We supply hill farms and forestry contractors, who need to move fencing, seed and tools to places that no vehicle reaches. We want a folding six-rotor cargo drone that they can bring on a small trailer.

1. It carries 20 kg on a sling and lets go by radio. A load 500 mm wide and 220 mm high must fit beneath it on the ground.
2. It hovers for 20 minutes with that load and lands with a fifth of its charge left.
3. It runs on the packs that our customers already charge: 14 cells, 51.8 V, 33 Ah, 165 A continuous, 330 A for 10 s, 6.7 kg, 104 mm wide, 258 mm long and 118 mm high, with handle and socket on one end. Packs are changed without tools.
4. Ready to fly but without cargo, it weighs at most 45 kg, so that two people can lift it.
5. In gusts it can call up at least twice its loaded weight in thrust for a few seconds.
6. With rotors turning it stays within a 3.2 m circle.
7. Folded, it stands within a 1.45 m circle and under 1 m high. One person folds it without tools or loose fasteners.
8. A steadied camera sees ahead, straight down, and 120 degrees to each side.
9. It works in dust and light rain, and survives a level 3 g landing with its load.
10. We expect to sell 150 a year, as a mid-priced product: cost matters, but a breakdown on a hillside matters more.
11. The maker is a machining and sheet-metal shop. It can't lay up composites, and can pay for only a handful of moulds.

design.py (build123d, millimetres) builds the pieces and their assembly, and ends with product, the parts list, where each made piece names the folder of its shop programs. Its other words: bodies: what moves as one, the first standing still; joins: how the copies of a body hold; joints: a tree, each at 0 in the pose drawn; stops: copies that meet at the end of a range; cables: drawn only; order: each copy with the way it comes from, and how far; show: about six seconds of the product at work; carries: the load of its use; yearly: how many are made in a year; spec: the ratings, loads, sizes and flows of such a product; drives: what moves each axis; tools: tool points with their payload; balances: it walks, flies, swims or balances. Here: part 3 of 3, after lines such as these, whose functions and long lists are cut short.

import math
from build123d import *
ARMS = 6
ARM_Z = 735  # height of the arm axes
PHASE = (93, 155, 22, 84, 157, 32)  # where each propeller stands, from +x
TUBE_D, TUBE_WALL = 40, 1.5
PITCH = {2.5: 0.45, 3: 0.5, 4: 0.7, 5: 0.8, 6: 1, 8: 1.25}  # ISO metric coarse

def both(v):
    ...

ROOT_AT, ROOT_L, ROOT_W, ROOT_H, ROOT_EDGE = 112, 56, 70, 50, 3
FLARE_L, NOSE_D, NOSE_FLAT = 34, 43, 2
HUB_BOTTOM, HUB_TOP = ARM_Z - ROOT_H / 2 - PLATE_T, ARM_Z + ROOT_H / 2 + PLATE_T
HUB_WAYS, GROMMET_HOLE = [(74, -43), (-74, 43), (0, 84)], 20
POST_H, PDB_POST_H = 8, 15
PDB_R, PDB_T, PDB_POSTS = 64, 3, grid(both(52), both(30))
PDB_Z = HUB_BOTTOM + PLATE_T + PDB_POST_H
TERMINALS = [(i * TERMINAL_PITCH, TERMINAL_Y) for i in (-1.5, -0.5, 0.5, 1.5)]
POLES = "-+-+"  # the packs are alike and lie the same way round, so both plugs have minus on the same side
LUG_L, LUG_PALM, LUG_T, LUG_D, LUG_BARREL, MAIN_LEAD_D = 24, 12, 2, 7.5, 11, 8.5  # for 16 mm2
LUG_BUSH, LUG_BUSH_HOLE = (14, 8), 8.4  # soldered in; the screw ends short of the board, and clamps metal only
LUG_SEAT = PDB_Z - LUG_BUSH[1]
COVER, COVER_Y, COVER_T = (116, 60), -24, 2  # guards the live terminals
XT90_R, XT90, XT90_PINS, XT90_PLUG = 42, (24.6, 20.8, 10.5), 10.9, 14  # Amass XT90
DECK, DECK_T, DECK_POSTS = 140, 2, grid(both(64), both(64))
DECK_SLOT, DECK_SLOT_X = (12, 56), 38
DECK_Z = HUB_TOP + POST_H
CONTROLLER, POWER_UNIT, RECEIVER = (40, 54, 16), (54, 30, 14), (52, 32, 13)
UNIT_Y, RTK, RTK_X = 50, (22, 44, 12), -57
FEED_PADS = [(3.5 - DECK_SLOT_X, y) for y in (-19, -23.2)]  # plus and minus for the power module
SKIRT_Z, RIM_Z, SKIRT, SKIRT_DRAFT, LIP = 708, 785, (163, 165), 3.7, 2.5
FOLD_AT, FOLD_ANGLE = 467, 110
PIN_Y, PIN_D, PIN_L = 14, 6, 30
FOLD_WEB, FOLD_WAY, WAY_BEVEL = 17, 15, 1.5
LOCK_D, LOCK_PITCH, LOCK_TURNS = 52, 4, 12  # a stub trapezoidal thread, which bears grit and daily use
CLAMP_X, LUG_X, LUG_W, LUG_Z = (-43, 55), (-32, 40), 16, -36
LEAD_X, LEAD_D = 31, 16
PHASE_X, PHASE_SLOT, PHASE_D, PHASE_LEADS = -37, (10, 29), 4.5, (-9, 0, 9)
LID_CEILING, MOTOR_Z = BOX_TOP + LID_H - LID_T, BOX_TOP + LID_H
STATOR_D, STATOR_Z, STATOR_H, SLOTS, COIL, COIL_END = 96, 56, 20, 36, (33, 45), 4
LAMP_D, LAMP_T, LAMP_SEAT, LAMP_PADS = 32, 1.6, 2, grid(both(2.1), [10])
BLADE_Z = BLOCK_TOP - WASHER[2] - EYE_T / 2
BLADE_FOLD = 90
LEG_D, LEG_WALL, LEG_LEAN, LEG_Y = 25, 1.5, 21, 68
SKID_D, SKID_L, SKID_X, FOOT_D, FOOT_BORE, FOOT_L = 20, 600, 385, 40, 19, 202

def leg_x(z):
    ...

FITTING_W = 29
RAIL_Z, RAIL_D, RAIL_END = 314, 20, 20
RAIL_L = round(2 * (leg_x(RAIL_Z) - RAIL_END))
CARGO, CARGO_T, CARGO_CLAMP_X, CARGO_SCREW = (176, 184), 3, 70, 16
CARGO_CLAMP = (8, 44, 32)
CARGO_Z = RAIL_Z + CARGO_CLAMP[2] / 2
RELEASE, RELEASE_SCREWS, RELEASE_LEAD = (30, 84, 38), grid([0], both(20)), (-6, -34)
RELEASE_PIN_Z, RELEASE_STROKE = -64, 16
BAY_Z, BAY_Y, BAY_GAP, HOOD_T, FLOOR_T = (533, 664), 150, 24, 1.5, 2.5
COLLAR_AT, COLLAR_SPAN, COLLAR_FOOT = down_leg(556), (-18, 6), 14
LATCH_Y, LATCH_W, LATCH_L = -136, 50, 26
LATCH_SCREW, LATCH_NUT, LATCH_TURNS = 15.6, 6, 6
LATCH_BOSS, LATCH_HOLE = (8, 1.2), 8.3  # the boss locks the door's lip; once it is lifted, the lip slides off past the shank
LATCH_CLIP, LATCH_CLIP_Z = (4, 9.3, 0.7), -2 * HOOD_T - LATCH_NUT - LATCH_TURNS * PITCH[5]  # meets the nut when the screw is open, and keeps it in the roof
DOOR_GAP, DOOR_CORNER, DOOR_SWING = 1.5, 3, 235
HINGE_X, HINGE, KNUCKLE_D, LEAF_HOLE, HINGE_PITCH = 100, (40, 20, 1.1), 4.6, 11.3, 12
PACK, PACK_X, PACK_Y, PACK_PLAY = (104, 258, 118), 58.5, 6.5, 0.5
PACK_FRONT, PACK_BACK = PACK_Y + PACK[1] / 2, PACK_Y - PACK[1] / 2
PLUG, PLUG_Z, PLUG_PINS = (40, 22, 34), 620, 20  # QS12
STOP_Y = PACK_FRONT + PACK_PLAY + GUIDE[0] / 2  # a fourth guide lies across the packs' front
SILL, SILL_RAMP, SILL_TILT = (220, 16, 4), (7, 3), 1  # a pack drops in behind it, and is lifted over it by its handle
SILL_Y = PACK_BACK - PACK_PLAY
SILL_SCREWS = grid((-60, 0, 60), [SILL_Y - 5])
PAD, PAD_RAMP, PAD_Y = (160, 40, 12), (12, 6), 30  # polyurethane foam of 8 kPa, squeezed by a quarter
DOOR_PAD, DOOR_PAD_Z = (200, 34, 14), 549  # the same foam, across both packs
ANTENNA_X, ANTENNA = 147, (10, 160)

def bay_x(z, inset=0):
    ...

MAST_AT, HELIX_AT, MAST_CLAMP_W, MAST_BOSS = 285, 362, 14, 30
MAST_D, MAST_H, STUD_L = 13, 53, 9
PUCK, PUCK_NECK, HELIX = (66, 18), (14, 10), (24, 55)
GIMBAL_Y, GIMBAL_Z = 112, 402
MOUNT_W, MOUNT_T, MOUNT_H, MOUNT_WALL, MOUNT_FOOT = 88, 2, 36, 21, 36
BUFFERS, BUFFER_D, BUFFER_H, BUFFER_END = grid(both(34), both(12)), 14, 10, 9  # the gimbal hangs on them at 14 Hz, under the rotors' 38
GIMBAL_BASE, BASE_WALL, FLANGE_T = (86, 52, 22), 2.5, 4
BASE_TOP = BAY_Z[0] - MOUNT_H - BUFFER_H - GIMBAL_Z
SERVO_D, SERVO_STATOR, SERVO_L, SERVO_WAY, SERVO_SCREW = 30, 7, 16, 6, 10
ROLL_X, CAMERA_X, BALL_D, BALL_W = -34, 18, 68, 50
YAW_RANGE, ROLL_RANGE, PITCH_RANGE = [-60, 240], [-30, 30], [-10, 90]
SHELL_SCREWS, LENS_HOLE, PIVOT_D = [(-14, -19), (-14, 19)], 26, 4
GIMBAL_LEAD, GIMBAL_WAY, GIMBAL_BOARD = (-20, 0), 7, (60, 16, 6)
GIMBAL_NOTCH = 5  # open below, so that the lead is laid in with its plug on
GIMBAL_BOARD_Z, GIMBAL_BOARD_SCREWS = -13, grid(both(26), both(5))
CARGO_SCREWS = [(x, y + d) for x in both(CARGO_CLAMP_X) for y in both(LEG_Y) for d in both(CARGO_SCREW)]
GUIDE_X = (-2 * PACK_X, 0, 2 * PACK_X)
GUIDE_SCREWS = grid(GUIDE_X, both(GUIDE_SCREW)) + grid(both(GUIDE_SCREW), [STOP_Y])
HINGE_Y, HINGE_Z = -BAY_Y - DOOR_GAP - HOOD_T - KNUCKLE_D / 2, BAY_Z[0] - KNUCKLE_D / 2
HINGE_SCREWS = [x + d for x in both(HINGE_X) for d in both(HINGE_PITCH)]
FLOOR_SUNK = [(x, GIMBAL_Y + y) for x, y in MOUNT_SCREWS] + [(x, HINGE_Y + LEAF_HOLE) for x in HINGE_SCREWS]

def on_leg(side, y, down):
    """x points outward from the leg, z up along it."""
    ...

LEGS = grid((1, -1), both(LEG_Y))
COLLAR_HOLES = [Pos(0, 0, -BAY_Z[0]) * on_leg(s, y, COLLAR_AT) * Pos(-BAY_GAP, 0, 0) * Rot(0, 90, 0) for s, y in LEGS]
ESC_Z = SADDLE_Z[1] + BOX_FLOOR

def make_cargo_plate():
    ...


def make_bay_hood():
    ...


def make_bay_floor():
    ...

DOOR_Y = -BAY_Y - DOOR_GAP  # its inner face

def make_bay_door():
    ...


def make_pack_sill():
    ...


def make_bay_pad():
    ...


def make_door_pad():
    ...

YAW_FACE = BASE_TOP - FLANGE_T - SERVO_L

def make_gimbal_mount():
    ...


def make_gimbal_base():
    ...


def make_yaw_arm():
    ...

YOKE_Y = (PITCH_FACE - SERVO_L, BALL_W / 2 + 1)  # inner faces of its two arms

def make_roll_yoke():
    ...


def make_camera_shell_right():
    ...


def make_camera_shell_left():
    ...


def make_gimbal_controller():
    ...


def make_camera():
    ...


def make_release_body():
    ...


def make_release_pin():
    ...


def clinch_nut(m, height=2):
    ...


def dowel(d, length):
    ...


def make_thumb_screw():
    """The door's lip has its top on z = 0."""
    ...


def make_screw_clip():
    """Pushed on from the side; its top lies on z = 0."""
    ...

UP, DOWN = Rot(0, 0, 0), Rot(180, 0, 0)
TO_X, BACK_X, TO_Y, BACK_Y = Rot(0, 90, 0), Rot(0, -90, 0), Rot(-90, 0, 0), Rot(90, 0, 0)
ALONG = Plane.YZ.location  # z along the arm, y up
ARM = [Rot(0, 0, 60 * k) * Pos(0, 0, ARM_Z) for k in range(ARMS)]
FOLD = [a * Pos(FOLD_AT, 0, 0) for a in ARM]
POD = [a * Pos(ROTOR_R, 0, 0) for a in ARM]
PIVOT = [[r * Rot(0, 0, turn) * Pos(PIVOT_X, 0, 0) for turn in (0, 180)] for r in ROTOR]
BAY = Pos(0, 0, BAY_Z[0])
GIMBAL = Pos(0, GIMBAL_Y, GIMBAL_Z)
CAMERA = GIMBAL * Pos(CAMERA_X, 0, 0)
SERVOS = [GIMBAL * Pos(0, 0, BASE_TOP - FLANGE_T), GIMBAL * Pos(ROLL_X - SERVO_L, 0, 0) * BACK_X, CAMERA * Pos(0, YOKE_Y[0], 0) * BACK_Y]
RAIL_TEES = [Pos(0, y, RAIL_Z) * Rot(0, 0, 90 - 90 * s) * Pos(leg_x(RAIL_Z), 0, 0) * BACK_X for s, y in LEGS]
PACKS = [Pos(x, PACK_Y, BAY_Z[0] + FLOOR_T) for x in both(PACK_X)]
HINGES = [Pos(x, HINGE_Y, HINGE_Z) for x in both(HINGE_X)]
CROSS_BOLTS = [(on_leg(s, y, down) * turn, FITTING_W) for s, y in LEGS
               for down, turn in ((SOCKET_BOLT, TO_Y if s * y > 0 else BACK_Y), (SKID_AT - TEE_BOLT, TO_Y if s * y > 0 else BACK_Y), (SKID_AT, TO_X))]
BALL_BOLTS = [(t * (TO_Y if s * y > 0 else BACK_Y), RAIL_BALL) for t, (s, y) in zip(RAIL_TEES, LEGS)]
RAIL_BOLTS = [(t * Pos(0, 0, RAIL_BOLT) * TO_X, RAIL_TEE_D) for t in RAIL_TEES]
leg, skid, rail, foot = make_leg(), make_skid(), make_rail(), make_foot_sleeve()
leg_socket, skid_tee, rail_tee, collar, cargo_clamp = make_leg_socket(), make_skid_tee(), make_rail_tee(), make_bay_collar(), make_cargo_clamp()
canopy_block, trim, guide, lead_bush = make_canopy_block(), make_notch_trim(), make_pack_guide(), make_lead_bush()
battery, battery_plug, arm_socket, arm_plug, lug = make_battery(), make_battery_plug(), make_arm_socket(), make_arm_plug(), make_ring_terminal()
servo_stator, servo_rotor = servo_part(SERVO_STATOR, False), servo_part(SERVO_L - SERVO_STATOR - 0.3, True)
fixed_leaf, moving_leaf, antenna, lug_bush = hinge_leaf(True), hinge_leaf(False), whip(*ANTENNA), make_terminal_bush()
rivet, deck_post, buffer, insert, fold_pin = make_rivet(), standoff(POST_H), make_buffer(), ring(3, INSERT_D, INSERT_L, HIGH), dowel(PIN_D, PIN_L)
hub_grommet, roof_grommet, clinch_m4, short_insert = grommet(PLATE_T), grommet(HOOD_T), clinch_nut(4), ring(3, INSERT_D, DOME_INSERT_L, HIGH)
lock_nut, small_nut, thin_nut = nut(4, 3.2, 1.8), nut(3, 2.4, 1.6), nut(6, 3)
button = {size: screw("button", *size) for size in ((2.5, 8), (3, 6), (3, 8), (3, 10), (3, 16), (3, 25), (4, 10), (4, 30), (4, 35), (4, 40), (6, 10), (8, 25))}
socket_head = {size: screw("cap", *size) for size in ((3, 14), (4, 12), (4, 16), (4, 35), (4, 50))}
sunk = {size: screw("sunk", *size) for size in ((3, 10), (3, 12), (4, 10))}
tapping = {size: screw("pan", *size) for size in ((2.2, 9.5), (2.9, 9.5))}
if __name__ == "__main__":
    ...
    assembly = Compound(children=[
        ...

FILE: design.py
        *[Pos(x, 0, FOOT_D / 2) * Rot(0, 0, turn) * Pos(SKID_L / 2 - FOOT_L, 0, 0) * foot for x in (SKID_X, -SKID_X) for turn in both(90)],  # Foot sleeve
        *[t * rail_tee for t in RAIL_TEES],  # Rail tee
        *[Pos(-RAIL_L / 2, y, RAIL_Z) * rail for y in both(LEG_Y)],  # Rail
        *[p * Pos(0, 0, w / 2) * button[4, 35] for p, w in CROSS_BOLTS],  # Cross bolt
        *[p * Pos(0, 0, w / 2) * button[4, 40] for p, w in BALL_BOLTS],  # Tee bolt
        *[p * Pos(0, 0, w / 2) * button[4, 30] for p, w in RAIL_BOLTS],  # Rail bolt
        *[p * DOWN * Pos(0, 0, w / 2) * lock_nut for p, w in CROSS_BOLTS + BALL_BOLTS + RAIL_BOLTS],  # Gear nut
        *[Pos(x - CARGO_CLAMP[0] / 2, y, RAIL_Z) * ALONG * cargo_clamp for x in both(CARGO_CLAMP_X) for y in both(LEG_Y)],  # Cargo clamp
        Pos(0, 0, CARGO_Z) * make_cargo_plate(),  # Cargo plate-1
        *[Pos(x, y, CARGO_Z + CARGO_T) * button[3, 25] for x, y in CARGO_SCREWS],  # Cargo screw
        Pos(0, 0, CARGO_Z) * make_release_body(),  # Release body-1
        Pos(0, 0, CARGO_Z + RELEASE_PIN_Z) * make_release_pin(),  # Release pin-1
        *[Pos(x, y, CARGO_Z + CARGO_T) * button[4, 10] for x, y in RELEASE_SCREWS],  # Release screw

        *[on_leg(s, y, COLLAR_AT) * collar for s, y in LEGS],  # Bay collar
        *[on_leg(s, y, COLLAR_AT) * TO_X * Pos(0, 0, FITTING_W / 2 + 1) * socket_head[4, 50] for s, y in LEGS],  # Collar bolt
        *[BAY * h * DOWN * Pos(0, 0, HOOD_T + FLOOR_T) * clinch_m4 for h in COLLAR_HOLES],  # Floor nut
        BAY * make_bay_hood(),  # Bay hood-1
        BAY * make_bay_floor(),  # Bay floor-1
        BAY * make_bay_door(),  # Bay door-1
        Pos(0, LATCH_Y, BAY_Z[1] - HOOD_T) * DOWN * clinch_nut(5, LATCH_NUT),  # Latch nut-1
        Pos(0, LATCH_Y, BAY_Z[1] + HOOD_T) * make_thumb_screw(),  # Thumb screw-1
        Pos(0, LATCH_Y, BAY_Z[1] + HOOD_T + LATCH_CLIP_Z) * make_screw_clip(),  # Screw clip-1
        Pos(*HUB_WAYS[2], BAY_Z[1]) * roof_grommet,  # Roof grommet-1
        *[Pos(x, -BAY_Y, BAY_Z[1]) * trim for x in both(PACK_X)],  # Notch trim
        *[h * fixed_leaf for h in HINGES],  # Fixed leaf
        *[h * BACK_Y * Rot(0, 180, 0) * moving_leaf for h in HINGES],  # Moving leaf
        *[Pos(x, y, BAY_Z[0] + FLOOR_T) * sunk[3, 10] for x, y in FLOOR_SUNK],  # Floor screw
        *[Pos(x, y, BAY_Z[0] - (MOUNT_T if y > 0 else HINGE[2])) * DOWN * small_nut for x, y in FLOOR_SUNK],  # Floor lock nut
        *[Pos(x, DOOR_Y - HOOD_T - HINGE[2], HINGE_Z + LEAF_HOLE) * BACK_Y * button[3, 8] for x in HINGE_SCREWS],  # Door screw
        *[Pos(x, DOOR_Y, HINGE_Z + LEAF_HOLE) * TO_Y * small_nut for x in HINGE_SCREWS],  # Door nut
        *[Pos(0, 0, BAY_Z[0] + FLOOR_T) * p * guide for p in (*[Pos(x, 0, 0) for x in GUIDE_X], Pos(0, STOP_Y, 0) * Rot(0, 0, 90))],  # Pack guide
        *[Pos(x, y, BAY_Z[0]) * DOWN * tapping[2.9, 9.5] for x, y in GUIDE_SCREWS],  # Guide screw
        Pos(0, SILL_Y, BAY_Z[0] + FLOOR_T) * make_pack_sill(),  # Pack sill-1
        *[Pos(x, y, BAY_Z[0] + FLOOR_T + SILL[2]) * sunk[3, 12] for x, y in SILL_SCREWS],  # Sill screw
        *[Pos(x, y, BAY_Z[0]) * DOWN * small_nut for x, y in SILL_SCREWS],  # Sill nut
        Pos(0, PAD_Y, BAY_Z[1] - HOOD_T) * DOWN * make_bay_pad(),  # Bay pad-1
        Pos(0, DOOR_Y + DOOR_PAD[1] / 2, DOOR_PAD_Z) * make_door_pad(),  # Door pad-1
        *[p * battery for p in PACKS],  # Battery
        *[Pos(x, PACK_BACK, PLUG_Z) * battery_plug for x in both(PACK_X)],  # Battery plug
        *[Pos(x, 0, BAY_Z[0]) * DOWN * antenna for x in both(ANTENNA_X)],  # Rod antenna
        *[Pos(x, 0, BAY_Z[0] + FLOOR_T) * thin_nut for x in both(ANTENNA_X)],  # Antenna nut

        Pos(0, GIMBAL_Y, BAY_Z[0]) * make_gimbal_mount(),  # Gimbal mount-1
        *[GIMBAL * Pos(x, y, BASE_TOP) * buffer for x, y in BUFFERS],  # Buffer
        *[GIMBAL * Pos(x, y, z) * turn * lock_nut for z, turn in ((BASE_TOP + BUFFER_H + MOUNT_T, UP), (BASE_TOP - FLANGE_T, DOWN)) for x, y in BUFFERS],  # Buffer nut
        GIMBAL * Pos(0, 0, BASE_TOP) * make_gimbal_base(),  # Gimbal base-1
        GIMBAL * Pos(0, GIMBAL_BASE[1] / 2 - BASE_WALL, BASE_TOP + GIMBAL_BOARD_Z) * BACK_Y * make_gimbal_controller(),  # Gimbal controller-1
        *[GIMBAL * Pos(x, GIMBAL_BASE[1] / 2, BASE_TOP + GIMBAL_BOARD_Z + z) * TO_Y * button[2.5, 8] for x, z in GIMBAL_BOARD_SCREWS],  # Gimbal board screw
        *[s * servo_stator for s in SERVOS],  # Gimbal stator
        *[s * Pos(0, 0, -SERVO_L) * Rot(0, 180, 0) * servo_rotor for s in SERVOS],  # Gimbal rotor
        *[s * end * Pos(0, y, FLANGE_T) * button[2.5, 8] for s in SERVOS for end in (UP, Pos(0, 0, -SERVO_L) * DOWN) for y in both(SERVO_SCREW)],  # Gimbal screw
        GIMBAL * make_yaw_arm(),  # Yaw arm-1
        GIMBAL * make_roll_yoke(),  # Roll yoke-1
        CAMERA * BACK_Y * make_camera_shell_right(),  # Camera shell right-1
        CAMERA * TO_Y * make_camera_shell_left(),  # Camera shell left-1
        *[CAMERA * TO_Y * Pos(x, y, 3) * tapping[2.2, 9.5] for x, y in SHELL_SCREWS],  # Shell screw
        CAMERA * make_camera(),  # Camera-1
        CAMERA * Pos(0, YOKE_Y[1] + FLANGE_T, 0) * BACK_Y * dowel(PIVOT_D, 10),  # Pitch pin-1
    ])


# ======== The product
def of(name, k=0, each=1):
    """The copies of a piece that belong to arm, leg or side k."""
    return [f"{name}-{k * each + i + 1}" for i in range(each)]


def one(name, k=0):
    return f"{name}-{k + 1}"


def point(place, *local):
    return list((place * Pos(*local)).position)


def way(place, *local):
    return list((place * Pos(*local)).position - place.position)


def made(folder, material, finish, **more):
    return {"folder": folder, "material": material, "finish": finish, **more}


def bought(name, finish=None, material=None, grams=None, **more):
    entry = {"bought": name, "finish": finish, "material": material, "grams": grams, **more}
    return {key: value for key, value in entry.items() if value is not None}


def thread(male, d, start, end, pitch=None):
    return {"male": male, "d": d, "pitch": pitch or PITCH[d], "from": list(start), "to": list(end)}


def put(copies, direction=None, travel=40):
    step = {"put": [copies] if isinstance(copies, str) else copies}
    return step | {"from": list(direction), "travel": travel} if direction else step


def group(name, steps, direction, travel):
    return [{"group": name, "steps": steps}, put("@" + name, direction, travel)]


def blades(k):
    return of("Blade CCW" if k % 2 else "Blade CW", k // 2, 2)


ALU, SHEET, BLACK, CARBON = "aluminium 6061-T6", "aluminium 5052-H32", "#1c1d20 anodised aluminium", "#232529 anodised aluminium"
HARD_ALU = "aluminium 7075-T6"
MOTOR = "frameless brushless outrunner motor 9620, 100 KV, 36 slots, 42 poles, 52 V 120 A, 12 N m peak"
SERVO = "gimbal motor 30 x 16, hollow shaft, with bearings, magnetic encoder and driver, 12 V, 0.04 N m, 0.08 N m peak"
DROPPER = f"servo payload release 30 kg, 12 V 24 W, 3.5 N m servo on an 8 mm crank, pin 6 x {RELEASE_STROKE} stroke, 200 N under load"
BUTT = "butt hinge 40 x 40 x 1.1, steel, with two plain holes a leaf for M3 screws and nuts"
SERVO_THREADS = [thread(False, 2.5, (0, y, 0), (0, y, -5.5)) for y in both(SERVO_SCREW)]
STUD = [thread(True, 6, (0, 0, 0), (0, 0, -STUD_L))]

STANDARD = {
    "ISO7380 M4x10": ["Bottom screw", "Top screw", "Socket screw", "Release screw"], "ISO7380 M3x6": ["Standoff screw", "Deck screw", "Dome screw"],
    "ISO7380 M3x8": ["Canopy screw", "Door screw", "Post screw", "Board screw"], "ISO7380 M3x10": ["Cover screw", "Clocking screw"], "ISO7380 M3x16": ["Lid screw"],
    "ISO7380 M3x25": ["Cargo screw"], "ISO7380 M2.5x8": ["Gimbal screw", "Gimbal board screw"],
    "ISO7380 M4x30": ["Rail bolt"], "ISO7380 M4x35": ["Cross bolt"], "ISO7380 M4x40": ["Tee bolt"], "ISO4762 M4x50": ["Collar bolt"],
    "ISO7380 M6x10": ["Terminal screw"], "ISO7380 M8x25": ["Blade screw"], "ISO4762 M3x14": ["Ring screw", "Mast screw"], "ISO4762 M4x12": ["Motor screw"],
    "ISO4762 M4x16": ["Pinch screw"], "ISO4762 M4x35": ["Propeller screw"], "ISO10642 M3x10": ["Floor screw", "Cap screw"], "ISO10642 M3x12": ["Sill screw"],
    "ISO10642 M4x10": ["Saddle screw"], "TAPPING 2.2x9.5": ["Shell screw"], "TAPPING 2.9x9.5": ["Guide screw"], "ORING 20x2.5": ["Drag ring"], "ORING 45x2": ["Lock ring"],
    "ISO10511 M3": ["Floor lock nut", "Door nut", "Sill nut"], "ISO10511 M4": ["Gear nut", "Buffer nut"], "ISO4035 M6": ["Antenna nut"],
    "CLINCH M4": ["Floor nut"], "INSERT M3x6": ["Canopy insert"], "INSERT M3x3": ["Dome insert"],
    "ISO2338 3x10": ["Lid pin"], "ISO2338 4x10": ["Pitch pin"], "ISO2338 6x12": ["Root pin"], "BEARING 6001": ["Bearing outer ring", "Bearing inner ring"],
}
DARK_SCREWS = ("Pinch screw", "Ring screw", "Mast screw", "Clocking screw", "Cap screw", "Cargo screw", "Door screw")
PIECES = {
    "Bottom plate": made("bottom_plate", ALU, CARBON), "Top plate": made("top_plate", ALU, CARBON), "Arm root": made("arm_root", ALU, CARBON),
    "Deck": made("deck", ALU, CARBON), "Distribution board": made("distribution_board", "FR4", "green"), "Terminal cover": made("terminal_cover", "PA12", "black plastic"),
    "Canopy": made("canopy", "ASA", "#ff3c0a plastic"), "Canopy block": made("canopy_block", "ABS", "black plastic"),
    "Inner tube": made("inner_tube", ALU, CARBON), "Outer tube": made("outer_tube", ALU, CARBON),
    "Fixed half": made("fixed_half", ALU, BLACK), "Folding half": made("folding_half", ALU, BLACK), "Lock sleeve": made("lock_sleeve", ALU, BLACK),
    "Clamp ring": made("clamp_ring", ALU, BLACK), "Mast clamp": made("mast_clamp", ALU, BLACK), "Mast": made("mast", ALU, BLACK),
    "Antenna clamp": made("antenna_clamp", ALU, BLACK, threads=[thread(False, 6, (0, MAST_BOSS, MAST_CLAMP_W / 2), (0, TUBE_D / 2, MAST_CLAMP_W / 2))]),
    "Bearing spacer": made("bearing_spacer", "stainless steel 303", "stainless steel"),
    "Pod clamp": made("pod_clamp", ALU, BLACK), "Controller box": made("controller_box", ALU, BLACK), "Controller lid": made("controller_lid", ALU, BLACK),
    "Motor base": made("motor_base", ALU, BLACK), "Motor shaft": made("motor_shaft", "stainless steel 420", "stainless steel"), "Rotor cap": made("rotor_cap", ALU, BLACK),
    "Lamp dome": made("lamp_dome", "PC", "#e6e8e4 plastic"), "Lamp board": made("lamp_board", "FR4", "white"), "Lead bush": made("lead_bush", "silicone", "black rubber"),
    "Blade bush": made("blade_bush", "stainless steel 303", "stainless steel"), "Friction washer": made("friction_washer", "acetal (POM)", "white plastic"),
    "Propeller hub": made("propeller_hub", ALU, "aluminium"), "Propeller plate": made("propeller_plate", ALU, "aluminium"),
    "Blade CW": made("blade_cw", "PPS-GF40", "#45474d plastic"), "Blade CCW": made("blade_ccw", "PPS-GF40", "#45474d plastic"),
    "Leg socket": made("leg_socket", ALU, BLACK), "Leg": made("leg", ALU, BLACK), "Skid": made("skid", HARD_ALU, BLACK), "Rail": made("rail", ALU, BLACK),
    "Skid tee": made("skid_tee", ALU, BLACK), "Rail tee": made("rail_tee", ALU, BLACK), "Foot sleeve": made("foot_sleeve", "foam", "#45474b plastic"),
    "Cargo clamp": made("cargo_clamp", ALU, BLACK), "Cargo plate": made("cargo_plate", ALU, "#4a4d4e anodised aluminium"), "Bay collar": made("bay_collar", ALU, BLACK),
    "Bay hood": made("bay_hood", SHEET, CARBON), "Bay floor": made("bay_floor", SHEET, CARBON), "Bay door": made("bay_door", SHEET, CARBON),
    "Pack guide": made("pack_guide", "acetal (POM)", "black plastic"), "Bay pad": made("bay_pad", "foam", "black rubber"), "Door pad": made("door_pad", "foam", "black rubber"),
    "Pack sill": made("pack_sill", "acetal (POM)", "black plastic"),
    "Gimbal mount": made("gimbal_mount", SHEET, BLACK), "Gimbal base": made("gimbal_base", "PA12", "black plastic"), "Yaw arm": made("yaw_arm", "PA12", "black plastic"),
    "Roll yoke": made("roll_yoke", "PA12", "black plastic"), "Camera shell right": made("camera_shell_right", "PA12", "black plastic"),
    "Camera shell left": made("camera_shell_left", "PA12", "black plastic"),

    "Stator stack": bought(MOTOR, "steel", "laminated silicon steel", 370), "Stator windings": bought(MOTOR, "copper", "copper", 220),
    "Magnet ring": bought(MOTOR, "#1c1d20 paint", "steel ring with neodymium magnets", 200),
    "Speed controller": bought("potted FOC speed controller, 14S 60 V, 120 A, three 5.5 mm bullet sockets, CAN, 12 V lamp output", "black plastic", "potted board", 110),
    "Phase plug": bought("bullet plug 5.5 mm, gold-plated, 120 A", "brass", "brass", 3),
    "Flight controller": bought("flight controller with IMU and barometer, 5 V 3 W, 8 PWM outputs, CAN", "#3a3d42 paint", "aluminium", 60),
    "Power module": bought("power module, 60 V in, fused, 5 V 3 A and 12 V 5 A out", "#3a3d42 paint", "aluminium", 45),
    "Receiver": bought("radio receiver with video link, 2.4 GHz, 12 V 4 W", "black plastic", "ABS", 35),
    "Satellite receiver": bought("satellite receiver with compass, 5 V 0.5 W, socket for a 9 mm mast", "black plastic", "ABS", 50),
    "RTK module": bought("RTK satellite receiver module, L1 and L2, antenna input, CAN, 5 V 1 W", "#3a3d42 paint", "aluminium", 25),
    "Helical antenna": bought("helical RTK antenna 24 x 55", "black plastic", "ABS", 20, threads=STUD),
    "Rod antenna": bought("rod antenna 2.4 GHz, 10 x 160, bulkhead", "black plastic", "TPE", 18, threads=STUD),
    "Battery": bought("semi-solid lithium pack 14S 51.8 V 33 Ah, 165 A, 330 A for 10 s, with handle, fuse, protection and thermistor, QS12 socket", "#2f4f86 plastic",
                      "lithium pouch cells", 6700),  # 255 Wh/kg
    "Battery plug": bought("anti-spark plug QS12, 250 A, 300 A for 60 s", "black plastic", "PA6", 55),
    "Arm socket": bought("XT90PW board socket, 40 A, 90 A peak", "yellow plastic", "PA6", 10), "Arm plug": bought("XT90 plug, 40 A, 90 A peak", "yellow plastic", "PA6", 9),
    "Ring terminal": bought("bare ring terminal 16 mm2, M6", "tin", "copper, tinned", 4.9),  # a shrink sleeve covers the crimp
    "Terminal bush": bought("solder-in power terminal M6, tinned brass, 14 x 8, 300 A", "tin", "brass", 9, threads=[thread(False, 6, (0, 0, -LUG_BUSH[1]), (0, 0, PDB_T))]),
    "Terminal washer": bought("conical contact washer M6, narrow, 12 x 1.2, pressed flat", "stainless steel", "stainless spring steel", 0.8),
    "Gimbal stator": bought(SERVO, "black plastic", "aluminium", 18, threads=SERVO_THREADS), "Gimbal rotor": bought(SERVO, "black plastic", "aluminium", 16, threads=SERVO_THREADS),
    "Gimbal controller": bought("three-axis gimbal controller with video encoder, 12 V 3 W", "green", "FR4", 10,
                                threads=[thread(False, 2.5, (x, y, 0), (x, y, GIMBAL_BOARD[2])) for x, y in GIMBAL_BOARD_SCREWS]),
    "Camera": bought("4K camera module with lens, 5 V 1.5 W", "#101114 plastic", "aluminium", 35),
    "Buffer": bought("hollow gimbal damper ball 14 x 10, silicone 30 Shore A, 0.5 N/mm, two M4 studs 10 mm", "black rubber", "silicone on steel", 3,
                     threads=[thread(True, 4, (0, 0, 0), (0, 0, -10)), thread(True, 4, (0, 0, BUFFER_H), (0, 0, BUFFER_H + 10))]),
    "Release body": bought(DROPPER, BLACK, "aluminium", 190, threads=[thread(False, 4, (x, y, 0), (x, y, -10)) for x, y in RELEASE_SCREWS]),
    "Release pin": bought(DROPPER, "stainless steel", "stainless steel", 8),
    "Fixed leaf": bought(BUTT, "blackened steel", "steel", 10), "Moving leaf": bought(BUTT, "blackened steel", "steel", 8),
    "Thumb screw": bought("knurled thumb screw M5, turned to drawing, with 8 mm boss and a 4 mm groove for its clip, head 20 x 11.5", "blackened steel", "stainless steel 303", 19,
                          threads=[thread(True, 5, (0, 0, -LATCH_BOSS[1]), (0, 0, LATCH_CLIP_Z))]),
    "Screw clip": bought("retaining washer for a 4 mm groove, 9.3 x 0.7", "blackened spring steel", "spring steel", 0.3, flexible=True),
    "Latch nut": bought("self-clinching lock nut M5, 6 high, all-metal prevailing torque", "zinc steel", "steel", 2, threads=[thread(False, 5, (0, 0, -0.9), (0, 0, LATCH_NUT))]),
    "Board standoff": bought("hexagon standoff M3 x 15, female-female, 5.5 across flats, brass", "brass", "brass", 2.6, threads=[thread(False, 3, (0, 0, 0), (0, 0, PDB_POST_H))]),
    "Notch trim": bought("rubber edge trim 5 x 5.5 for a 1.5 mm panel, 90 long", "black rubber", "rubber EPDM", 2.5),
    "Standoff": bought("hexagon standoff M3 x 8, female-female, 5.5 across flats, brass", "brass", "brass", 1.4, threads=[thread(False, 3, (0, 0, 0), (0, 0, POST_H))]),
    "Rivet": bought("blind rivet 4 x 8, dome, aluminium, grip 3 to 5", "aluminium", "aluminium AlMg3.5", 0.7, set=True),
    "Circlip": bought("shaft circlip DIN 471 12 x 1, groove 11.5 x 1.1", "blackened spring steel", "spring steel", 0.5, flexible=True),
    "Fold pin": bought("hardened dowel pin 6 m6 x 30, steel, ISO 8734", "ground steel", "hardened steel, 60 HRC", 6.7),
    "Hub grommet": bought("rubber grommet for a 20 mm hole, 20 x 15, 3 mm panel", "black rubber", "rubber", 2.2, flexible=True),
    "Roof grommet": bought("rubber grommet for a 20 mm hole, 20 x 15, 1.5 mm panel", "black rubber", "rubber", 1.9, flexible=True),
    **{name: bought(size, "blackened steel" if name in DARK_SCREWS else "stainless steel" if size.startswith(("ISO", "TAP")) else None)
       for size, names in STANDARD.items() for name in names},
}

X, Y, Z, NX, NY, NZ = (1, 0, 0), (0, 1, 0), (0, 0, 1), (-1, 0, 0), (0, -1, 0), (0, 0, -1)
LOCK_OPEN = 360 * LOCK_TURNS
PARKED = [(60 * k + 90 - PHASE[k] + 180) % 360 - 180 for k in range(ARMS)]  # the hub across the arm
BODIES, JOINS, JOINTS, STOPS, DRIVES = {"frame": ["Bottom plate-1"]}, [], [], [], []


def every(name, value):
    return {f"{name} {k + 1}": value(k) if callable(value) else value for k in range(ARMS)}


STOWED = {**every("rotor", lambda k: PARKED[k]), **every("blade a", BLADE_FOLD), **every("blade b", -BLADE_FOLD), **every("lock", LOCK_OPEN)}

for k in range(ARMS):
    n, bearings = k + 1, list(zip(of("Bearing outer ring", k, 2), of("Bearing inner ring", k, 2)))
    BODIES[f"sleeve {n}"] = [one("Lock sleeve", k), one("Lock ring", k)]
    BODIES[f"arm {n}"] = [
        *[one(name, k) for name in ("Folding half", "Outer tube", "Pod clamp", "Controller box", "Speed controller", "Controller lid", "Motor base", "Stator stack",
                                    "Stator windings", "Lead bush", "Lamp dome", "Lamp board")],
        of("Clamp ring", k, 2)[1], of("Ring screw", k, 2)[1], *of("Rivet", k, 6)[2:], *of("Bearing outer ring", k, 2), *of("Pinch screw", k, 2), *of("Dome screw", k, 2),
        *of("Dome insert", k, 2), *of("Saddle screw", k, 4), *of("Lid screw", k, 6), *of("Lid pin", k, 2), *of("Motor screw", k, 4), *of("Phase plug", k, 3)]
    BODIES[f"rotor {n}"] = [*[one(name, k) for name in ("Motor shaft", "Bearing spacer", "Circlip", "Magnet ring", "Rotor cap", "Propeller hub", "Propeller plate")], *of("Cap screw", k, 4),
                            *of("Bearing inner ring", k, 2), *of("Propeller screw", k, 4), *of("Blade screw", k, 2), *of("Blade bush", k, 2), *of("Friction washer", k, 4)]
    JOINS += [[one("Inner tube", k), one("Arm root", k), "glue"], [one("Inner tube", k), one("Fixed half", k), "glue"], [one("Outer tube", k), one("Folding half", k), "glue"],
              *[[name, one("Arm root", k), "press"] for name in of("Root pin", k, 2)], *[[name, one("Controller box", k), "press"] for name in of("Lid pin", k, 2)],
              *[[name, one("Lead bush", k), "glue"] for name in of("Phase plug", k, 3)],
              [one("Fold pin", k), one("Fixed half", k), "press"], [one("Pod clamp", k), one("Outer tube", k), "clamp"],
              *[[r, one(half, k), "clamp"] for r, half in zip(of("Clamp ring", k, 2), ("Fixed half", "Folding half"))],
              [one("Speed controller", k), one("Controller box", k), "glue"], [one("Stator stack", k), one("Motor base", k), "glue"],
              [one("Magnet ring", k), one("Rotor cap", k), "glue"], [one("Lamp board", k), one("Lamp dome", k), "glue"],
              *[[outer, one("Motor base", k), "press"] for outer, _ in bearings], *[[inner, one("Motor shaft", k), "press"] for _, inner in bearings],
              [one("Lead bush", k), one("Controller lid", k), "glue"], [one("Arm socket", k), "Distribution board-1", "solder"],
              *[[name, one("Lamp dome", k), "press"] for name in of("Dome insert", k, 2)],  # knurled, and melted in
              [one("Arm plug", k), one("Arm socket", k), "press"]]  # held by its sprung contacts
    JOINTS += [
        # At 0 the shoulder and the thread's pulling flanks both bear. The sleeve leaves its thread after four turns and is drawn back clear of the fold;
        # its O-ring keeps it there, and the rivets keep it on the arm
        {"name": f"lock {n}", "type": "screw", "on": "frame", "moves": f"sleeve {n}", "at": point(FOLD[k], 0, 0, 0), "axis": way(ARM[k], *NX), "pitch": LOCK_PITCH, "range": [0, LOCK_OPEN]},
        # All six arms fold together, each behind the next; the sleeve holds an arm straight only, and the transport strap is no part of the aircraft
        {"name": f"fold {n}", "type": "hinge", "on": "frame", "moves": f"arm {n}", "at": point(FOLD[k], 0, PIN_Y, 0), "axis": Z, "range": [0, FOLD_ANGLE],
         "after": {**STOWED, f"fold {n % ARMS + 1}": 90}, "holds_by": [one("Lock sleeve", k), one("Folding half", k)]},
        {"name": f"rotor {n}", "type": "hinge", "on": f"arm {n}", "moves": f"rotor {n}", "at": point(POD[k], 0, 0, STATOR_Z), "axis": Z}]
    STOPS += [{"joint": f"fold {n}", "at": end, "between": [one("Folding half", k), one("Fixed half", k)]} for end in (0, FOLD_ANGLE)]
    STOPS += [{"joint": f"lock {n}", "at": 0, "between": [one("Lock sleeve", k), one("Fixed half", k)]}]
    # 4.3 N m at 2,270 r/min hovers with 20 kg; 11.4 N m (120 A in the windings) gives 265 N at 3,700 r/min; 4,000 r/min is the controller's limit
    DRIVES += [{"joint": f"rotor {n}", "by": [one("Stator stack", k), one("Magnet ring", k)], "rated": 6, "peak": 11.4, "speed": 24000, "brake": False}]
    for i, letter in enumerate("ab"):
        name, blade, drag = f"blade {letter} {n}", blades(k)[i], of("Drag ring", k, 2)[i]
        BODIES[name] = [blade, drag]
        JOINTS += [{"name": name, "type": "hinge", "on": f"rotor {n}", "moves": name, "at": point(PIVOT[k][i], 0, 0, BLADE_Z), "axis": Z, "range": both(BLADE_FOLD),
                    "holds_by": [drag, of("Friction washer", k, 4)[2 * i]]}]
        STOPS += [{"joint": name, "at": end, "between": [blade, one("Propeller hub", k)]} for end in both(BLADE_FOLD)]

BODIES |= {
    "yaw": ["Gimbal rotor-1", "Yaw arm-1", "Gimbal stator-2", *of("Gimbal screw", 1, 2), *of("Gimbal screw", 2, 2)],
    "roll": ["Gimbal rotor-2", "Roll yoke-1", "Gimbal stator-3", "Pitch pin-1", *of("Gimbal screw", 3, 2), *of("Gimbal screw", 4, 2)],
    "pitch": ["Gimbal rotor-3", "Camera shell right-1", "Camera shell left-1", "Camera-1", *of("Shell screw", 0, 2), *of("Gimbal screw", 5, 2)],
    "door": ["Bay door-1", "Door pad-1", *of("Moving leaf", 0, 2), *of("Door screw", 0, 4), *of("Door nut", 0, 4)],
    "latch": ["Thumb screw-1", "Screw clip-1"], "release": ["Release pin-1"]}
LATCH_OPEN = 360 * LATCH_TURNS
JOINTS += [
    {"name": "yaw", "type": "hinge", "on": "frame", "moves": "yaw", "at": point(GIMBAL, 0, 0, YAW_FACE), "axis": Z, "range": YAW_RANGE},
    {"name": "roll", "type": "hinge", "on": "yaw", "moves": "roll", "at": point(GIMBAL, ROLL_X, 0, 0), "axis": X, "range": ROLL_RANGE},
    {"name": "pitch", "type": "hinge", "on": "roll", "moves": "pitch", "at": point(CAMERA, 0, 0, 0), "axis": Y, "range": PITCH_RANGE},
    {"name": "release", "type": "slide", "on": "frame", "moves": "release", "at": [0, 14, CARGO_Z + RELEASE_PIN_Z], "axis": Y, "range": [0, RELEASE_STROKE]},
    {"name": "latch", "type": "screw", "on": "frame", "moves": "latch", "at": [0, LATCH_Y, BAY_Z[1]], "axis": Z, "pitch": PITCH[5], "range": [0, LATCH_OPEN]},
    {"name": "door", "type": "hinge", "on": "frame", "moves": "door", "at": [0, HINGE_Y, HINGE_Z], "axis": X, "range": [0, DOOR_SWING], "after": {"latch": LATCH_OPEN},
     "holds_by": ["Thumb screw-1", "Bay door-1"]}]
STOPS += [{"joint": "release", "at": end, "between": ["Release pin-1", "Release body-1"]} for end in (0, RELEASE_STROKE)]
STOPS += [{"joint": "latch", "at": LATCH_OPEN, "between": ["Screw clip-1", "Latch nut-1"]}]
DRIVES += [{"joint": name, "by": [one("Gimbal stator", i), one("Gimbal rotor", i)], "rated": 0.04, "peak": 0.08, "speed": 120, "brake": False} for i, name in enumerate(("yaw", "roll", "pitch"))]
DRIVES += [{"joint": "release", "by": ["Release body-1", "Release pin-1"], "rated": 200, "peak": 300, "speed": 30, "brake": False}]  # 20 kg drags 120 to 140 N
JOINS += [
    *[[name, "Deck-1", "glue"] for name in ("Flight controller-1", "Power module-1", "Receiver-1", "RTK module-1")],  # on foam tape
    *[[name, "Distribution board-1", "solder"] for name in of("Terminal bush", 0, 4)],
    *[[name, "Canopy-1", "glue"] for name in of("Canopy block", 0, 2)],
    *[[one("Canopy insert", i), one("Canopy block", i // 3), "press"] for i in range(6)],  # knurled, and melted in
    *[[name, "Bottom plate-1", "snap"] for name in of("Hub grommet", 0, 3)], ["Roof grommet-1", "Bay hood-1", "snap"], *[[name, "Bay hood-1", "glue"] for name in of("Notch trim", 0, 2)],
    ["Mast clamp-1", "Inner tube-1", "clamp"], ["Antenna clamp-1", "Inner tube-4", "clamp"],
    *[[one("Foot sleeve", i), one("Skid", i // 2), "press"] for i in range(4)], *[[one("Cargo clamp", i), one("Rail", i % 2), "clamp"] for i in range(4)],
    *[[name, "Bay floor-1", "press"] for name in of("Floor nut", 0, 4)], ["Latch nut-1", "Bay hood-1", "press"],  # clinched: the sheet flows into their undercut
    ["Bay pad-1", "Bay hood-1", "glue"], ["Door pad-1", "Bay door-1", "glue"],
    *[[one("Battery", i), "Bay floor-1", "rests"] for i in range(2)],  # and is shut in by the guides, the sill and the two pads
    *[[one("Battery plug", i), one("Battery", i), "press"] for i in range(2)],  # held by its sprung contacts
    ["Camera-1", "Camera shell right-1", "glue"], ["Pitch pin-1", "Roll yoke-1", "glue"]]


# ---- Order of assembly
# Screws in metal threads that have no lock nut get thread locker; those of the domes and the canopy have a nylon patch.
# The sleeves' threads and shoulders are greased, and the controllers' lids are bedded on sealant.
# Bell and shaft are balanced as one before they go in, with putty inside the cap; the blades are paired within 0.2 g.
def side_frame(i):
    """Two legs on their skid, with all their fittings."""
    s = 1 - 2 * i
    leg = on_leg(s, 0, 0)
    up, down = way(leg, *Z), way(leg, *NZ)
    steps = [put(one("Skid", i))]
    for j in (2 * i, 2 * i + 1):
        out = (0, math.copysign(1, LEGS[j][1]), 0)
        steps += [put(one("Skid tee", j), out, SKID_L / 2), put(one("Leg", j), up, 40), put(one("Rail tee", j), up, 450), put(one("Bay collar", j), up, 200), put(one("Leg socket", j), up, 40)]
        for bolt, nut_, (place, _) in [*zip(of("Cross bolt", j, 3), of("Gear nut", j, 3), CROSS_BOLTS[3 * j:]), (one("Tee bolt", j), one("Gear nut", 12 + j), BALL_BOLTS[j])]:
            steps += [put(bolt, way(place, *Z), 45), put(nut_, way(place, *NZ), 10)]
    return steps + [put(name, (0, y, 0), FOOT_L + 10) for name, y in zip(of("Foot sleeve", i, 2), both(1))]


def gimbal_steps():
    screws = [of("Gimbal screw", i, 2) for i in range(6)]
    motor = [[one("Gimbal stator", i), one("Gimbal rotor", i)] for i in range(3)]
    head = [put("Camera shell right-1"), put(motor[2], NY, 20), put(screws[5], Y, 30), put("Camera-1", Y, 30), put("Camera shell left-1", Y, 30), put(of("Shell screw", 0, 2), Y, 35)]
    return [put("Gimbal base-1"), put("Gimbal controller-1", NZ, 25), put(of("Gimbal board screw", 0, 4), Y, 12),
            put(motor[0], NZ, 25), put(screws[0], Z, 12), put(of("Buffer", 0, 4), Z, 12), put(of("Buffer nut", 1, 4), NZ, 25),
            put("Yaw arm-1", NZ, 20), put(screws[1], NZ, 12), put(motor[1], X, 30), put(screws[2], NX, 12), put("Roll yoke-1", X, 60), put(screws[3], X, 12),
            *group("camera head", head, X, 70), put(screws[4], NY, 12), put("Pitch pin-1", Y, 12), put("Gimbal mount-1", Z, 15), put(of("Buffer nut", 0, 4), Z, 40)]


def bay_steps():
    return [put("Bay floor-1"), *[put(one("Floor nut", j), way(COLLAR_HOLES[j], *NZ), 8) for j in range(4)], put(of("Floor screw", 0, 8), Z, 15),
            *group("gimbal", gimbal_steps(), NZ, 20), put(of("Floor lock nut", 0, 4), NZ, 10),
            put(of("Pack guide", 0, 4), Z, 30), put(of("Guide screw", 0, 8), NZ, 15),
            put("Pack sill-1", Z, 20), put(of("Sill screw", 0, 3), Z, 15), put(of("Sill nut", 0, 3), NZ, 10), put(of("Rod antenna", 0, 2), NZ, 12),
            *[{"put": [one("Antenna nut", j)], "path": [[0, 0, 6.8], [-x, 0, 0], [0, 0, 30]]} for j, x in enumerate(both(12))],
            *group("hood", [put("Bay hood-1"), put("Latch nut-1", NZ, 8), put(of("Notch trim", 0, 2), NY, 40), put("Roof grommet-1", NZ, 8), put("Bay pad-1", NZ, 20)], Z, 140)]


def cargo_steps():
    return [put("Cargo plate-1"), put(["Release body-1", "Release pin-1"], NZ, 20), put(of("Release screw", 0, 2), Z, 15), put(of("Cargo clamp", 0, 4), NZ, 20),
            put(of("Rail", 0, 2), X, RAIL_L), put(of("Cargo screw", 0, 8), Z, 30)]


def root_steps(k):
    """The dowels clock the tube while its glue is wet."""
    upper, lower = of("Root pin", k, 2)
    return group(f"root {k + 1}", [put(one("Arm root", k)), put(one("Inner tube", k), way(ARM[k], *X), 95), put(upper, Z, 15), put(lower, NZ, 15)], Z, 20)


def hub_steps():
    board = [put("Distribution board-1"), put(of("Arm socket", 0, ARMS), Z, 15), put(of("Terminal bush", 0, 4), NZ, 8), put(of("Ring terminal", 0, 4), NZ, 12),
             put(of("Terminal washer", 0, 4), NZ, 12), put(of("Terminal screw", 0, 4), NZ, 20)]
    return [put("Bottom plate-1"), put(of("Hub grommet", 0, 3), Z, 8), *[step for k in range(ARMS) for step in root_steps(k)], put(of("Bottom screw", 0, 24), NZ, 15),
            put(of("Board standoff", 0, 4), Z, 12), put(of("Post screw", 0, 2), NZ, 10), put("Terminal cover-1", NZ, 25), put(of("Cover screw", 0, 2), NZ, 12),
            *group("power board", board, Z, 60), put(of("Board screw", 0, 4), Z, 12),
            *[put(one("Arm plug", k), way(ARM[k], *X), 14) for k in range(ARMS)]]


def arm_steps(k):
    out, back, left, right = (way(ARM[k], *v) for v in (X, NX, Y, NY))
    rings, screws, rivets = of("Clamp ring", k, 2), of("Ring screw", k, 2), of("Rivet", k, 6)
    bearings = list(zip(of("Bearing outer ring", k, 2), of("Bearing inner ring", k, 2)))
    sleeve = [put(one("Lock sleeve", k)), put(one("Lock ring", k), back, 10)]
    union_nut, screwed_on = group(f"union nut {k + 1}", sleeve, back, 120)
    fold = [put(one("Fixed half", k)), put(one("Folding half", k), out, 20), put(one("Fold pin", k), Z, 45),
            union_nut, screwed_on | {"lead": LOCK_PITCH, "at": point(FOLD[k], 0, 0, 0)}, put(rings[0], back, 15), put(rings[1], out, 30), put(one("Outer tube", k), out, 55)]
    bell = [put(one("Rotor cap", k)), put(one("Magnet ring", k), NZ, 10), put(one("Motor shaft", k), NZ, 50), put(of("Cap screw", k, 4), Z, 15)]
    # The shaft is through the upper bearing before the magnets reach the stator; a hollow anvil backs the lower inner ring while it is pressed home
    motor = [put(one("Motor base", k)), put(list(bearings[0]), NZ, 20), put(one("Bearing spacer", k), Z, 25), put(list(bearings[1]), Z, 15),
             put([one("Stator stack", k), one("Stator windings", k)], Z, 35), *group(f"bell {k + 1}", bell, Z, 40), put(one("Circlip", k), NZ, 10),
             put(one("Controller lid", k), NZ, 20), put(of("Motor screw", k, 4), NZ, 20), put(one("Lead bush", k), NZ, 15), put(of("Phase plug", k, 3), NZ, 15)]
    lamp = [put(one("Lamp dome", k)), *[put(name, side, 8) for name, side in zip(of("Dome insert", k, 2), (left, right))], put(one("Lamp board", k), back, 25)]
    pod = [put(one("Pod clamp", k)), put(one("Controller box", k), Z, 15), put(of("Saddle screw", k, 4), Z, 30), put(of("Lid pin", k, 2), Z, 12),
           put(one("Speed controller", k), Z, 25), *group(f"motor {k + 1}", motor, Z, 30), put(of("Lid screw", k, 6), Z, 65),
           *group(f"lamp {k + 1}", lamp, out, 25),
           put(of("Dome screw", k, 2)[0], left, 14), put(of("Dome screw", k, 2)[1], right, 14)]
    mast = [put("Antenna clamp-1" if k else "Mast clamp-1", out, 200), put(one("Mast screw", k // 3), left, 18)] if k % 3 == 0 else []
    return [*mast, *group(f"fold {k + 1}", fold, out, 90), put(screws, left, 18), *group(f"pod {k + 1}", pod, out, 110),
            put(of("Pinch screw", k, 2), left, 20), put(rivets[0::2], left, 12), put(rivets[1::2], right, 12)]


def propeller_steps(k):
    washers = of("Friction washer", k, 4)
    steps = [put(one("Propeller hub", k)), put(of("Blade bush", k, 2), Z, 15), put(washers[0::2], Z, 15), put(of("Drag ring", k, 2), Z, 15), put(blades(k), Z, 20),
             put(washers[1::2], Z, 10), put(one("Propeller plate", k), Z, 15), put(of("Blade screw", k, 2), Z, 30)]
    return [*group(f"propeller {k + 1}", steps, Z, 20), put(of("Propeller screw", k, 4), Z, 45)]


ORDER = [
    *bay_steps(), *group("right gear", side_frame(0), X, 60), *[put(one("Collar bolt", j), way(COLLAR_HOLES[j], *Z), 55) for j in (0, 1)],
    *group("cargo platform", cargo_steps(), NX, 40), *group("left gear", side_frame(1), NX, 60), *[put(one("Collar bolt", j), way(COLLAR_HOLES[j], *Z), 55) for j in (2, 3)],
    put(of("Rail bolt", 0, 4), Z, 35), put(of("Gear nut", 4, 4), NZ, 10),
    *group("hub", hub_steps(), Z, 30), put(of("Socket screw", 0, 16), Z, 60),
    *group("top", [put("Top plate-1"), put(of("Standoff", 0, 4), Z, 12), put(of("Standoff screw", 0, 4), NZ, 10)], Z, 20), put(of("Top screw", 0, 24), Z, 15),
    *[step for k in range(ARMS) for step in arm_steps(k)],
    put("Mast-1", Z, 12), put("Satellite receiver-1", Z, 12), put(of("Clocking screw", 0, 2), Y, 12), put("Helical antenna-1", Z, 12),
    put("Deck-1", Z, 15), put(of("Deck screw", 0, 4), Z, 10), put(["Flight controller-1", "Power module-1", "Receiver-1", "RTK module-1"], Z, 20),
    *group("cover", [put("Canopy-1"), *[step for i in range(2) for step in group(f"block {i + 1}", [put(one("Canopy block", i)), put(of("Canopy insert", i, 3), NZ, 10)], NZ, 25)]], Z, 120),
    put(of("Canopy screw", 0, 6), NZ, 12), *[step for k in range(ARMS) for step in propeller_steps(k)],
    *[put(name, way(Rot(-SILL_TILT, 0, 0), *NY), 320) | {"turn": {"at": [0, PACK_FRONT, BAY_Z[0] + FLOOR_T], "axis": NX, "angle": SILL_TILT}} for name in of("Battery", 0, 2)],
    put(of("Battery plug", 0, 2), NY, 20),
    put(of("Fixed leaf", 0, 2) + of("Moving leaf", 0, 2), NZ, 30), put(of("Floor lock nut", 1, 4), NZ, 10),
    *group("door", [put("Bay door-1"), put("Door pad-1", Y, 20)], Z, 25), put(of("Door screw", 0, 4), NY, 12), put(of("Door nut", 0, 4), Y, 8),
    put("Thumb screw-1", Z, 17), put("Screw clip-1", NZ, 6)]  # the clip is pushed on with the door open


def lead(d, finish, *runs):
    """A cable along straight runs joined by round bends; a run is a body, a place and its corners there."""
    corners = [(body, Vector(point(place, *p))) for body, place, points in runs for p in points]
    steps = [(b - a).normalized() for (_, a), (_, b) in zip(corners, corners[1:])]
    through, radius = [(*corners[0], steps[0])], 3.2 * d
    for (body, p), before, after in zip(corners[1:], steps, steps[1:]):
        angle = math.radians(before.get_angle(after))
        if angle < 0.01:
            through += [(body, p, after)]
            continue
        reach, middle = radius * math.tan(angle / 2), (before + after).normalized()
        apex = p + (after - before).normalized() * radius * (1 / math.cos(angle / 2) - 1)
        through += [(body, p - before * reach, before), (body, apex, middle), (body, p + after * reach, after)]
    through += [(*corners[-1], steps[-1])]
    return {"d": d, "finish": finish, "through": [[body, list(p), list(heading)] for body, p, heading in through]}


HERE, RED, DARK = Location(), "red rubber", "black rubber"
UNIT_Z, SLOT_X = DECK_Z + DECK_T + 7, DECK_SLOT_X + 3
ROOF_Z = (BAY_Z[1] + HUB_BOTTOM) / 2  # between the bay and the hub
BOARD_Y = GIMBAL_BASE[1] / 2 - BASE_WALL - GIMBAL_BOARD[2]  # the face of the gimbal's controller


def along_arm(k, y, z):
    """From the root through the fold, with a bight in the inner tube that the fold draws out."""
    bight = [(ROOT_AT + 45 + 32 * i, y + 10 * (-1) ** i * (i > 0), z) for i in range(8)]
    return [("frame", ARM[k], [(ROOT_AT - 4, y, z), *bight, (FOLD_AT - 55, y, z), (FOLD_AT - FOLD_WEB, y, z)]), (f"arm {k + 1}", FOLD[k], [(FOLD_WEB, y, z)])]


def arm_leads(k):
    arm, plug_r, plug_z = f"arm {k + 1}", XT90_R + XT90[0] + XT90_PLUG, PDB_Z + PDB_T + XT90[2] / 2 - ARM_Z
    side, y = math.copysign(1, math.cos(math.radians(60 * k))), 9 * math.sin(math.radians(60 * k))
    # Plus is the pin on the plug's square side; in the fold the pair lies on the side away from the hinge
    power = [lead(4.6, colour, ("frame", ARM[k], [(plug_r, s * XT90_PINS / 2, plug_z), (plug_r + 7, s * XT90_PINS / 2, plug_z)]), *along_arm(k, -1.5, -2.4 * s),
                  (arm, POD[k], [(-60, -1.5, -2.4 * s), (-40, 1.5 * s - 0.8, -1.8 * s - 1), (-20, 3 * s, -2), (LEAD_X, 3 * s, -2), (LEAD_X, 3 * s, ESC_Z)])) for s, colour in ((-1, RED), (1, DARK))]
    signal = lead(3, DARK, ("frame", HERE, [(side * CONTROLLER[0] / 2, y, UNIT_Z), (side * SLOT_X, y, UNIT_Z), (side * SLOT_X, y, ARM_Z + 10)]),
                  ("frame", ARM[k], [(plug_r + 7, 0, 10)]), *along_arm(k, 2.5, 0), (arm, POD[k], [(-90, 2.5, 0), (-70, 5, 6), (-20, 0, 6), (LEAD_X - 4.5, 0, 6), (LEAD_X - 4.5, 0, ESC_Z)]))
    phases = [lead(PHASE_D, DARK, (arm, POD[k], [(PHASE_X, y, MOTOR_Z), (PHASE_X, y, STATOR_Z - COIL_END)])) for y in PHASE_LEADS]
    wrap = lead(13, DARK, ("frame", FOLD[k], [(-50, 0, 0), (-FOLD_WEB, 0, 0)]), (arm, FOLD[k], [(FOLD_WEB, 0, 0), (30, 0, 0)]))
    lamp = [lead(1.3, colour, (arm, POD[k], [(LEAD_X + 5.5, y / 2, ESC_Z), (LEAD_X + 5.5, y / 2, z), (CLAMP_X[1] - 8, y, z), (CLAMP_X[1] + LAMP_SEAT - LAMP_T, y, z)]))
            for (y, z), colour in zip(LAMP_PADS, (RED, DARK))]
    return [*power, signal, wrap, *phases, *lamp]


def main_lead(i):
    x, y = TERMINALS[i]
    way_x, way_y = math.copysign(PACK_X, x) + PLUG_PINS * (i % 2 - 0.5), PACK_BACK - PLUG[1] / 2
    z, edge, low = LUG_SEAT - LUG_D / 2, COVER_Y - COVER[1] / 2, ROOF_Z + 6
    corners = [(x, y - LUG_L, z), (x, edge - 2, z), (x, edge - 29, low), (way_x, way_y, low), (way_x, way_y, PLUG_Z + PLUG[2] / 2)]
    return lead(MAIN_LEAD_D, RED if POLES[i] == "+" else DARK, ("frame", HERE, corners))


def radio_lead(s):
    x, y, z = 4 * s, HUB_WAYS[2][1], BAY_Z[1] - 7
    return lead(2, DARK, ("frame", HERE, [(x, UNIT_Y + RECEIVER[1] / 2, UNIT_Z), (x, y, UNIT_Z), (x, y, z), (s * bay_x(z, 4.3), y, z), (s * ANTENNA_X, 0, 558),
                                          (s * ANTENNA_X, 0, BAY_Z[0] + STUD_L)]))


def outside_leads():
    (gps_x, gps_y), (rtk_x, rtk_y), (_, front) = HUB_WAYS
    face, under, low = UNIT_Y + RECEIVER[1] / 2, ARM_Z - TUBE_D / 2 - 1.5, ROOF_Z - 7
    gimbal_z, inner, foot = GIMBAL_Z + BASE_TOP + GIMBAL_NOTCH - GIMBAL_BASE[2], LEG_Y - 27, ARM_Z + MAST_BOSS + 3
    gps = [(MAST_AT - 12, -6, ARM_Z + MAST_BOSS + MAST_H + PUCK_NECK[1]), (MAST_AT - 12, -6, 775), (255, -26, 745), (240, -30, 712), (215, -38, 692), (170, gps_y, ROOF_Z),
           (gps_x, gps_y, ROOF_Z), (gps_x, gps_y, UNIT_Z + 5), (45, -20, UNIT_Z + 5), (CONTROLLER[0] / 2, -20, UNIT_Z + 5)]
    rtk = [(HELIX[0] / 2 - HELIX_AT, 0, foot), *[(20 - HELIX_AT, y, ARM_Z + z) for y, z in ((0, foot - ARM_Z), (21, 9), (21, -9), (11, -21))], (32 - HELIX_AT, 5, under - 1),
           (-ROOT_AT - ROOT_L - FLARE_L, 5, under - 1.5), (-SKIRT[0] - 5, 5, HUB_BOTTOM - 4), (-110, 25, ROOF_Z + 3), (rtk_x, rtk_y, ROOF_Z + 3), (rtk_x, rtk_y, UNIT_Z),
           (RTK_X, rtk_y, UNIT_Z), (RTK_X, RTK[1] / 2, UNIT_Z)]
    loop = [(-166, inner, 600), (-192, 62, 582), (-204, 88, 555), (-203, 98, 520), (-180, 106, 488), (-130, GIMBAL_Y, gimbal_z)]  # round the left front leg
    gimbal = [(0, face, UNIT_Z + 3), (0, front + 3.5, UNIT_Z + 3), (0, front + 3.5, low), (-50, front + 3.5, low), (-85, inner, low), (-leg_x(low), inner, low), *loop,
              (-29, GIMBAL_Y, gimbal_z), (-21, GIMBAL_Y + BOARD_Y, gimbal_z)]
    release = [(0, face, UNIT_Z - 3), (0, front - 4, UNIT_Z - 3), (0, front - 4, 630), (0, 0, 570), (0, 0, 490), (-10, -20, 410), (*RELEASE_LEAD, 360), (*RELEASE_LEAD, CARGO_Z)]
    return [lead(d, DARK, ("frame", HERE, points)) for d, points in ((3, gps), (2, rtk), (4.5, gimbal), (2.5, release))]


def deck_leads():
    half, low = POWER_UNIT[0] / 2, UNIT_Z - 3
    feed = [lead(2, colour, ("frame", HERE, [(x, y, PDB_Z + PDB_T), (x, y, z), (x, -UNIT_Y, z), (-half, -UNIT_Y, z)]))
            for (x, y), z, colour in zip(FEED_PADS, (UNIT_Z + 2, low), (RED, DARK))]
    links = [lead(3, DARK, ("frame", HERE, [(0, s * CONTROLLER[1] / 2, UNIT_Z), (0, s * (UNIT_Y - size[1] / 2), UNIT_Z)])) for s, size in ((-1, POWER_UNIT), (1, RECEIVER))]
    links += [lead(3, DARK, ("frame", HERE, [(RTK_X + RTK[0] / 2, 18, UNIT_Z), (-CONTROLLER[0] / 2, 18, UNIT_Z)]))]
    return [*feed, *links, lead(2.5, DARK, ("frame", HERE, [(half, -UNIT_Y, low), (52, -UNIT_Y, low), (52, UNIT_Y, low), (RECEIVER[0] / 2, UNIT_Y, low)]))]


def gimbal_leads():
    """From motor to motor through their hollow shafts, and on to the camera."""
    x, r, slant = GIMBAL_LEAD[0], SERVO_D / 2, SERVO_D / 2 / math.sqrt(2)
    roll, behind = ROLL_X - SERVO_L + SERVO_STATOR / 2, ROLL_X - SERVO_L - 13
    pitch, beside = YOKE_Y[0] + SERVO_STATOR / 2, YOKE_Y[0] - 12
    return [lead(2, DARK, *runs) for runs in (
        [("frame", GIMBAL, [(0, BOARD_Y, BASE_TOP - 8), (0, r, BASE_TOP - 8)])],
        [("frame", GIMBAL, [(x, BOARD_Y, BASE_TOP - 11), (x, 0, BASE_TOP - 11), (x, 0, BASE_TOP + 7), (0, 0, BASE_TOP + 7), (0, 0, BASE_TOP - FLANGE_T)]),
         ("yaw", GIMBAL, [(0, 0, YAW_FACE - 16), (-14, 9, YAW_FACE - 16), (roll, 12, 26), (roll, r / 2, r * math.sqrt(0.75))])],
        [("yaw", GIMBAL, [(roll, -slant, slant), (roll, -slant - 6, slant + 6), (behind, -slant - 6, slant + 6), (behind, 0, 0), (ROLL_X - SERVO_L, 0, 0)]),
         ("roll", GIMBAL, [(ROLL_X + 11, 0, 0), (ROLL_X + 11, -18, 12), (-6, pitch, 16), (CAMERA_X - slant, pitch, slant)])],
        [("roll", GIMBAL, [(CAMERA_X, pitch, r), (CAMERA_X, pitch, r + 7), (CAMERA_X, beside, r + 7), (CAMERA_X, beside, 0), (CAMERA_X, YOKE_Y[0], 0)]),
         ("pitch", GIMBAL, [(CAMERA_X, -12, 0)])])]

# Rails: 51.8 V from two fused 14S packs in parallel, 135 A in hover with 20 kg, 230 A at the motors' rated torque and 540 A at most: 270 A in each 300 A plug and 16 mm2 silicone lead.
#   The speed controllers report their currents, and the flight controller cuts the sum back to 230 A after 10 s above it.
#   5 V 3 A and 12 V 5 A from the fused power module, which two wires feed from the distribution board; 12 V 0.2 A from each speed controller for its lamp.
# Rotor motors: each on its own 120 A speed controller by three phase leads with bullet plugs; no brake, and the controller finds the rotor's angle from the windings.
#   A controller draws 22 A in hover and limits itself to 90 A, on a 12 AWG pair from an XT90 plug; a throttle and CAN lead from the flight controller runs beside it.
#   These three are drawn in from the hub, and end in bullet plugs that are reached with the lamp off
#   In the fold they lie in a nylon spiral wrap, tied in the outer tube, which takes the rubbing and pushes them back as the arm is straightened.
# Satellite receiver and compass: 5 V and CAN from the flight controller, along arm 1. RTK module: 5 V and CAN likewise, and a coaxial lead from the helical antenna.
# Rod antennas: coaxial leads to the receiver.
# Gimbal: 12 V, control and video on one lead from the receiver to the gimbal controller; a bus from there links its three motors, with their drivers and encoders, and the camera.
# Payload release: 12 V 2 A and a servo signal from the receiver, down between the packs.
# There is no stop button: the radio disarms the motors, and the two battery plugs isolate the supply.
CABLES = [*[main_lead(i) for i in range(4)], *[cable for k in range(ARMS) for cable in arm_leads(k)], *deck_leads(), *outside_leads(), radio_lead(1), radio_lead(-1), *gimbal_leads()]

product = {
    "name": "Heavy-lift folding hexacopter", "yearly": 150, "balances": True,
    "pieces": PIECES, "bodies": BODIES, "joins": JOINS, "joints": JOINTS, "stops": STOPS, "drives": DRIVES, "cables": CABLES, "order": ORDER,
    "tools": [{"on": "Cargo plate-1", "at": [0, 0, CARGO_Z + CARGO_T], "payload_kg": 20}],
    "carries": [{"on": ["Cargo plate-1"], "newtons": 196}],
    "show": [
        {"move": {**every("rotor", lambda k: 1080 if k % 2 else -1080), "yaw": 90}, "seconds": 1.5, "steady": True},
        {"move": {**every("rotor", lambda k: PARKED[k] + (2160 if k % 2 else -2160)), "pitch": 80, "roll": 15, "release": RELEASE_STROKE}, "seconds": 1.5, "steady": True},
        {"move": {**every("blade a", BLADE_FOLD), **every("blade b", -BLADE_FOLD), **every("lock", LOCK_OPEN), "pitch": 0, "roll": 0}, "seconds": 1.5},
        {"move": every("fold", FOLD_ANGLE), "seconds": 2}],
    "spec": {"grams": 38000, "volts": 51.8,
             "loads": [{"on": "Propeller hub-1", "newtons": 265, "way": Z}]},  # one rotor's peak thrust
}
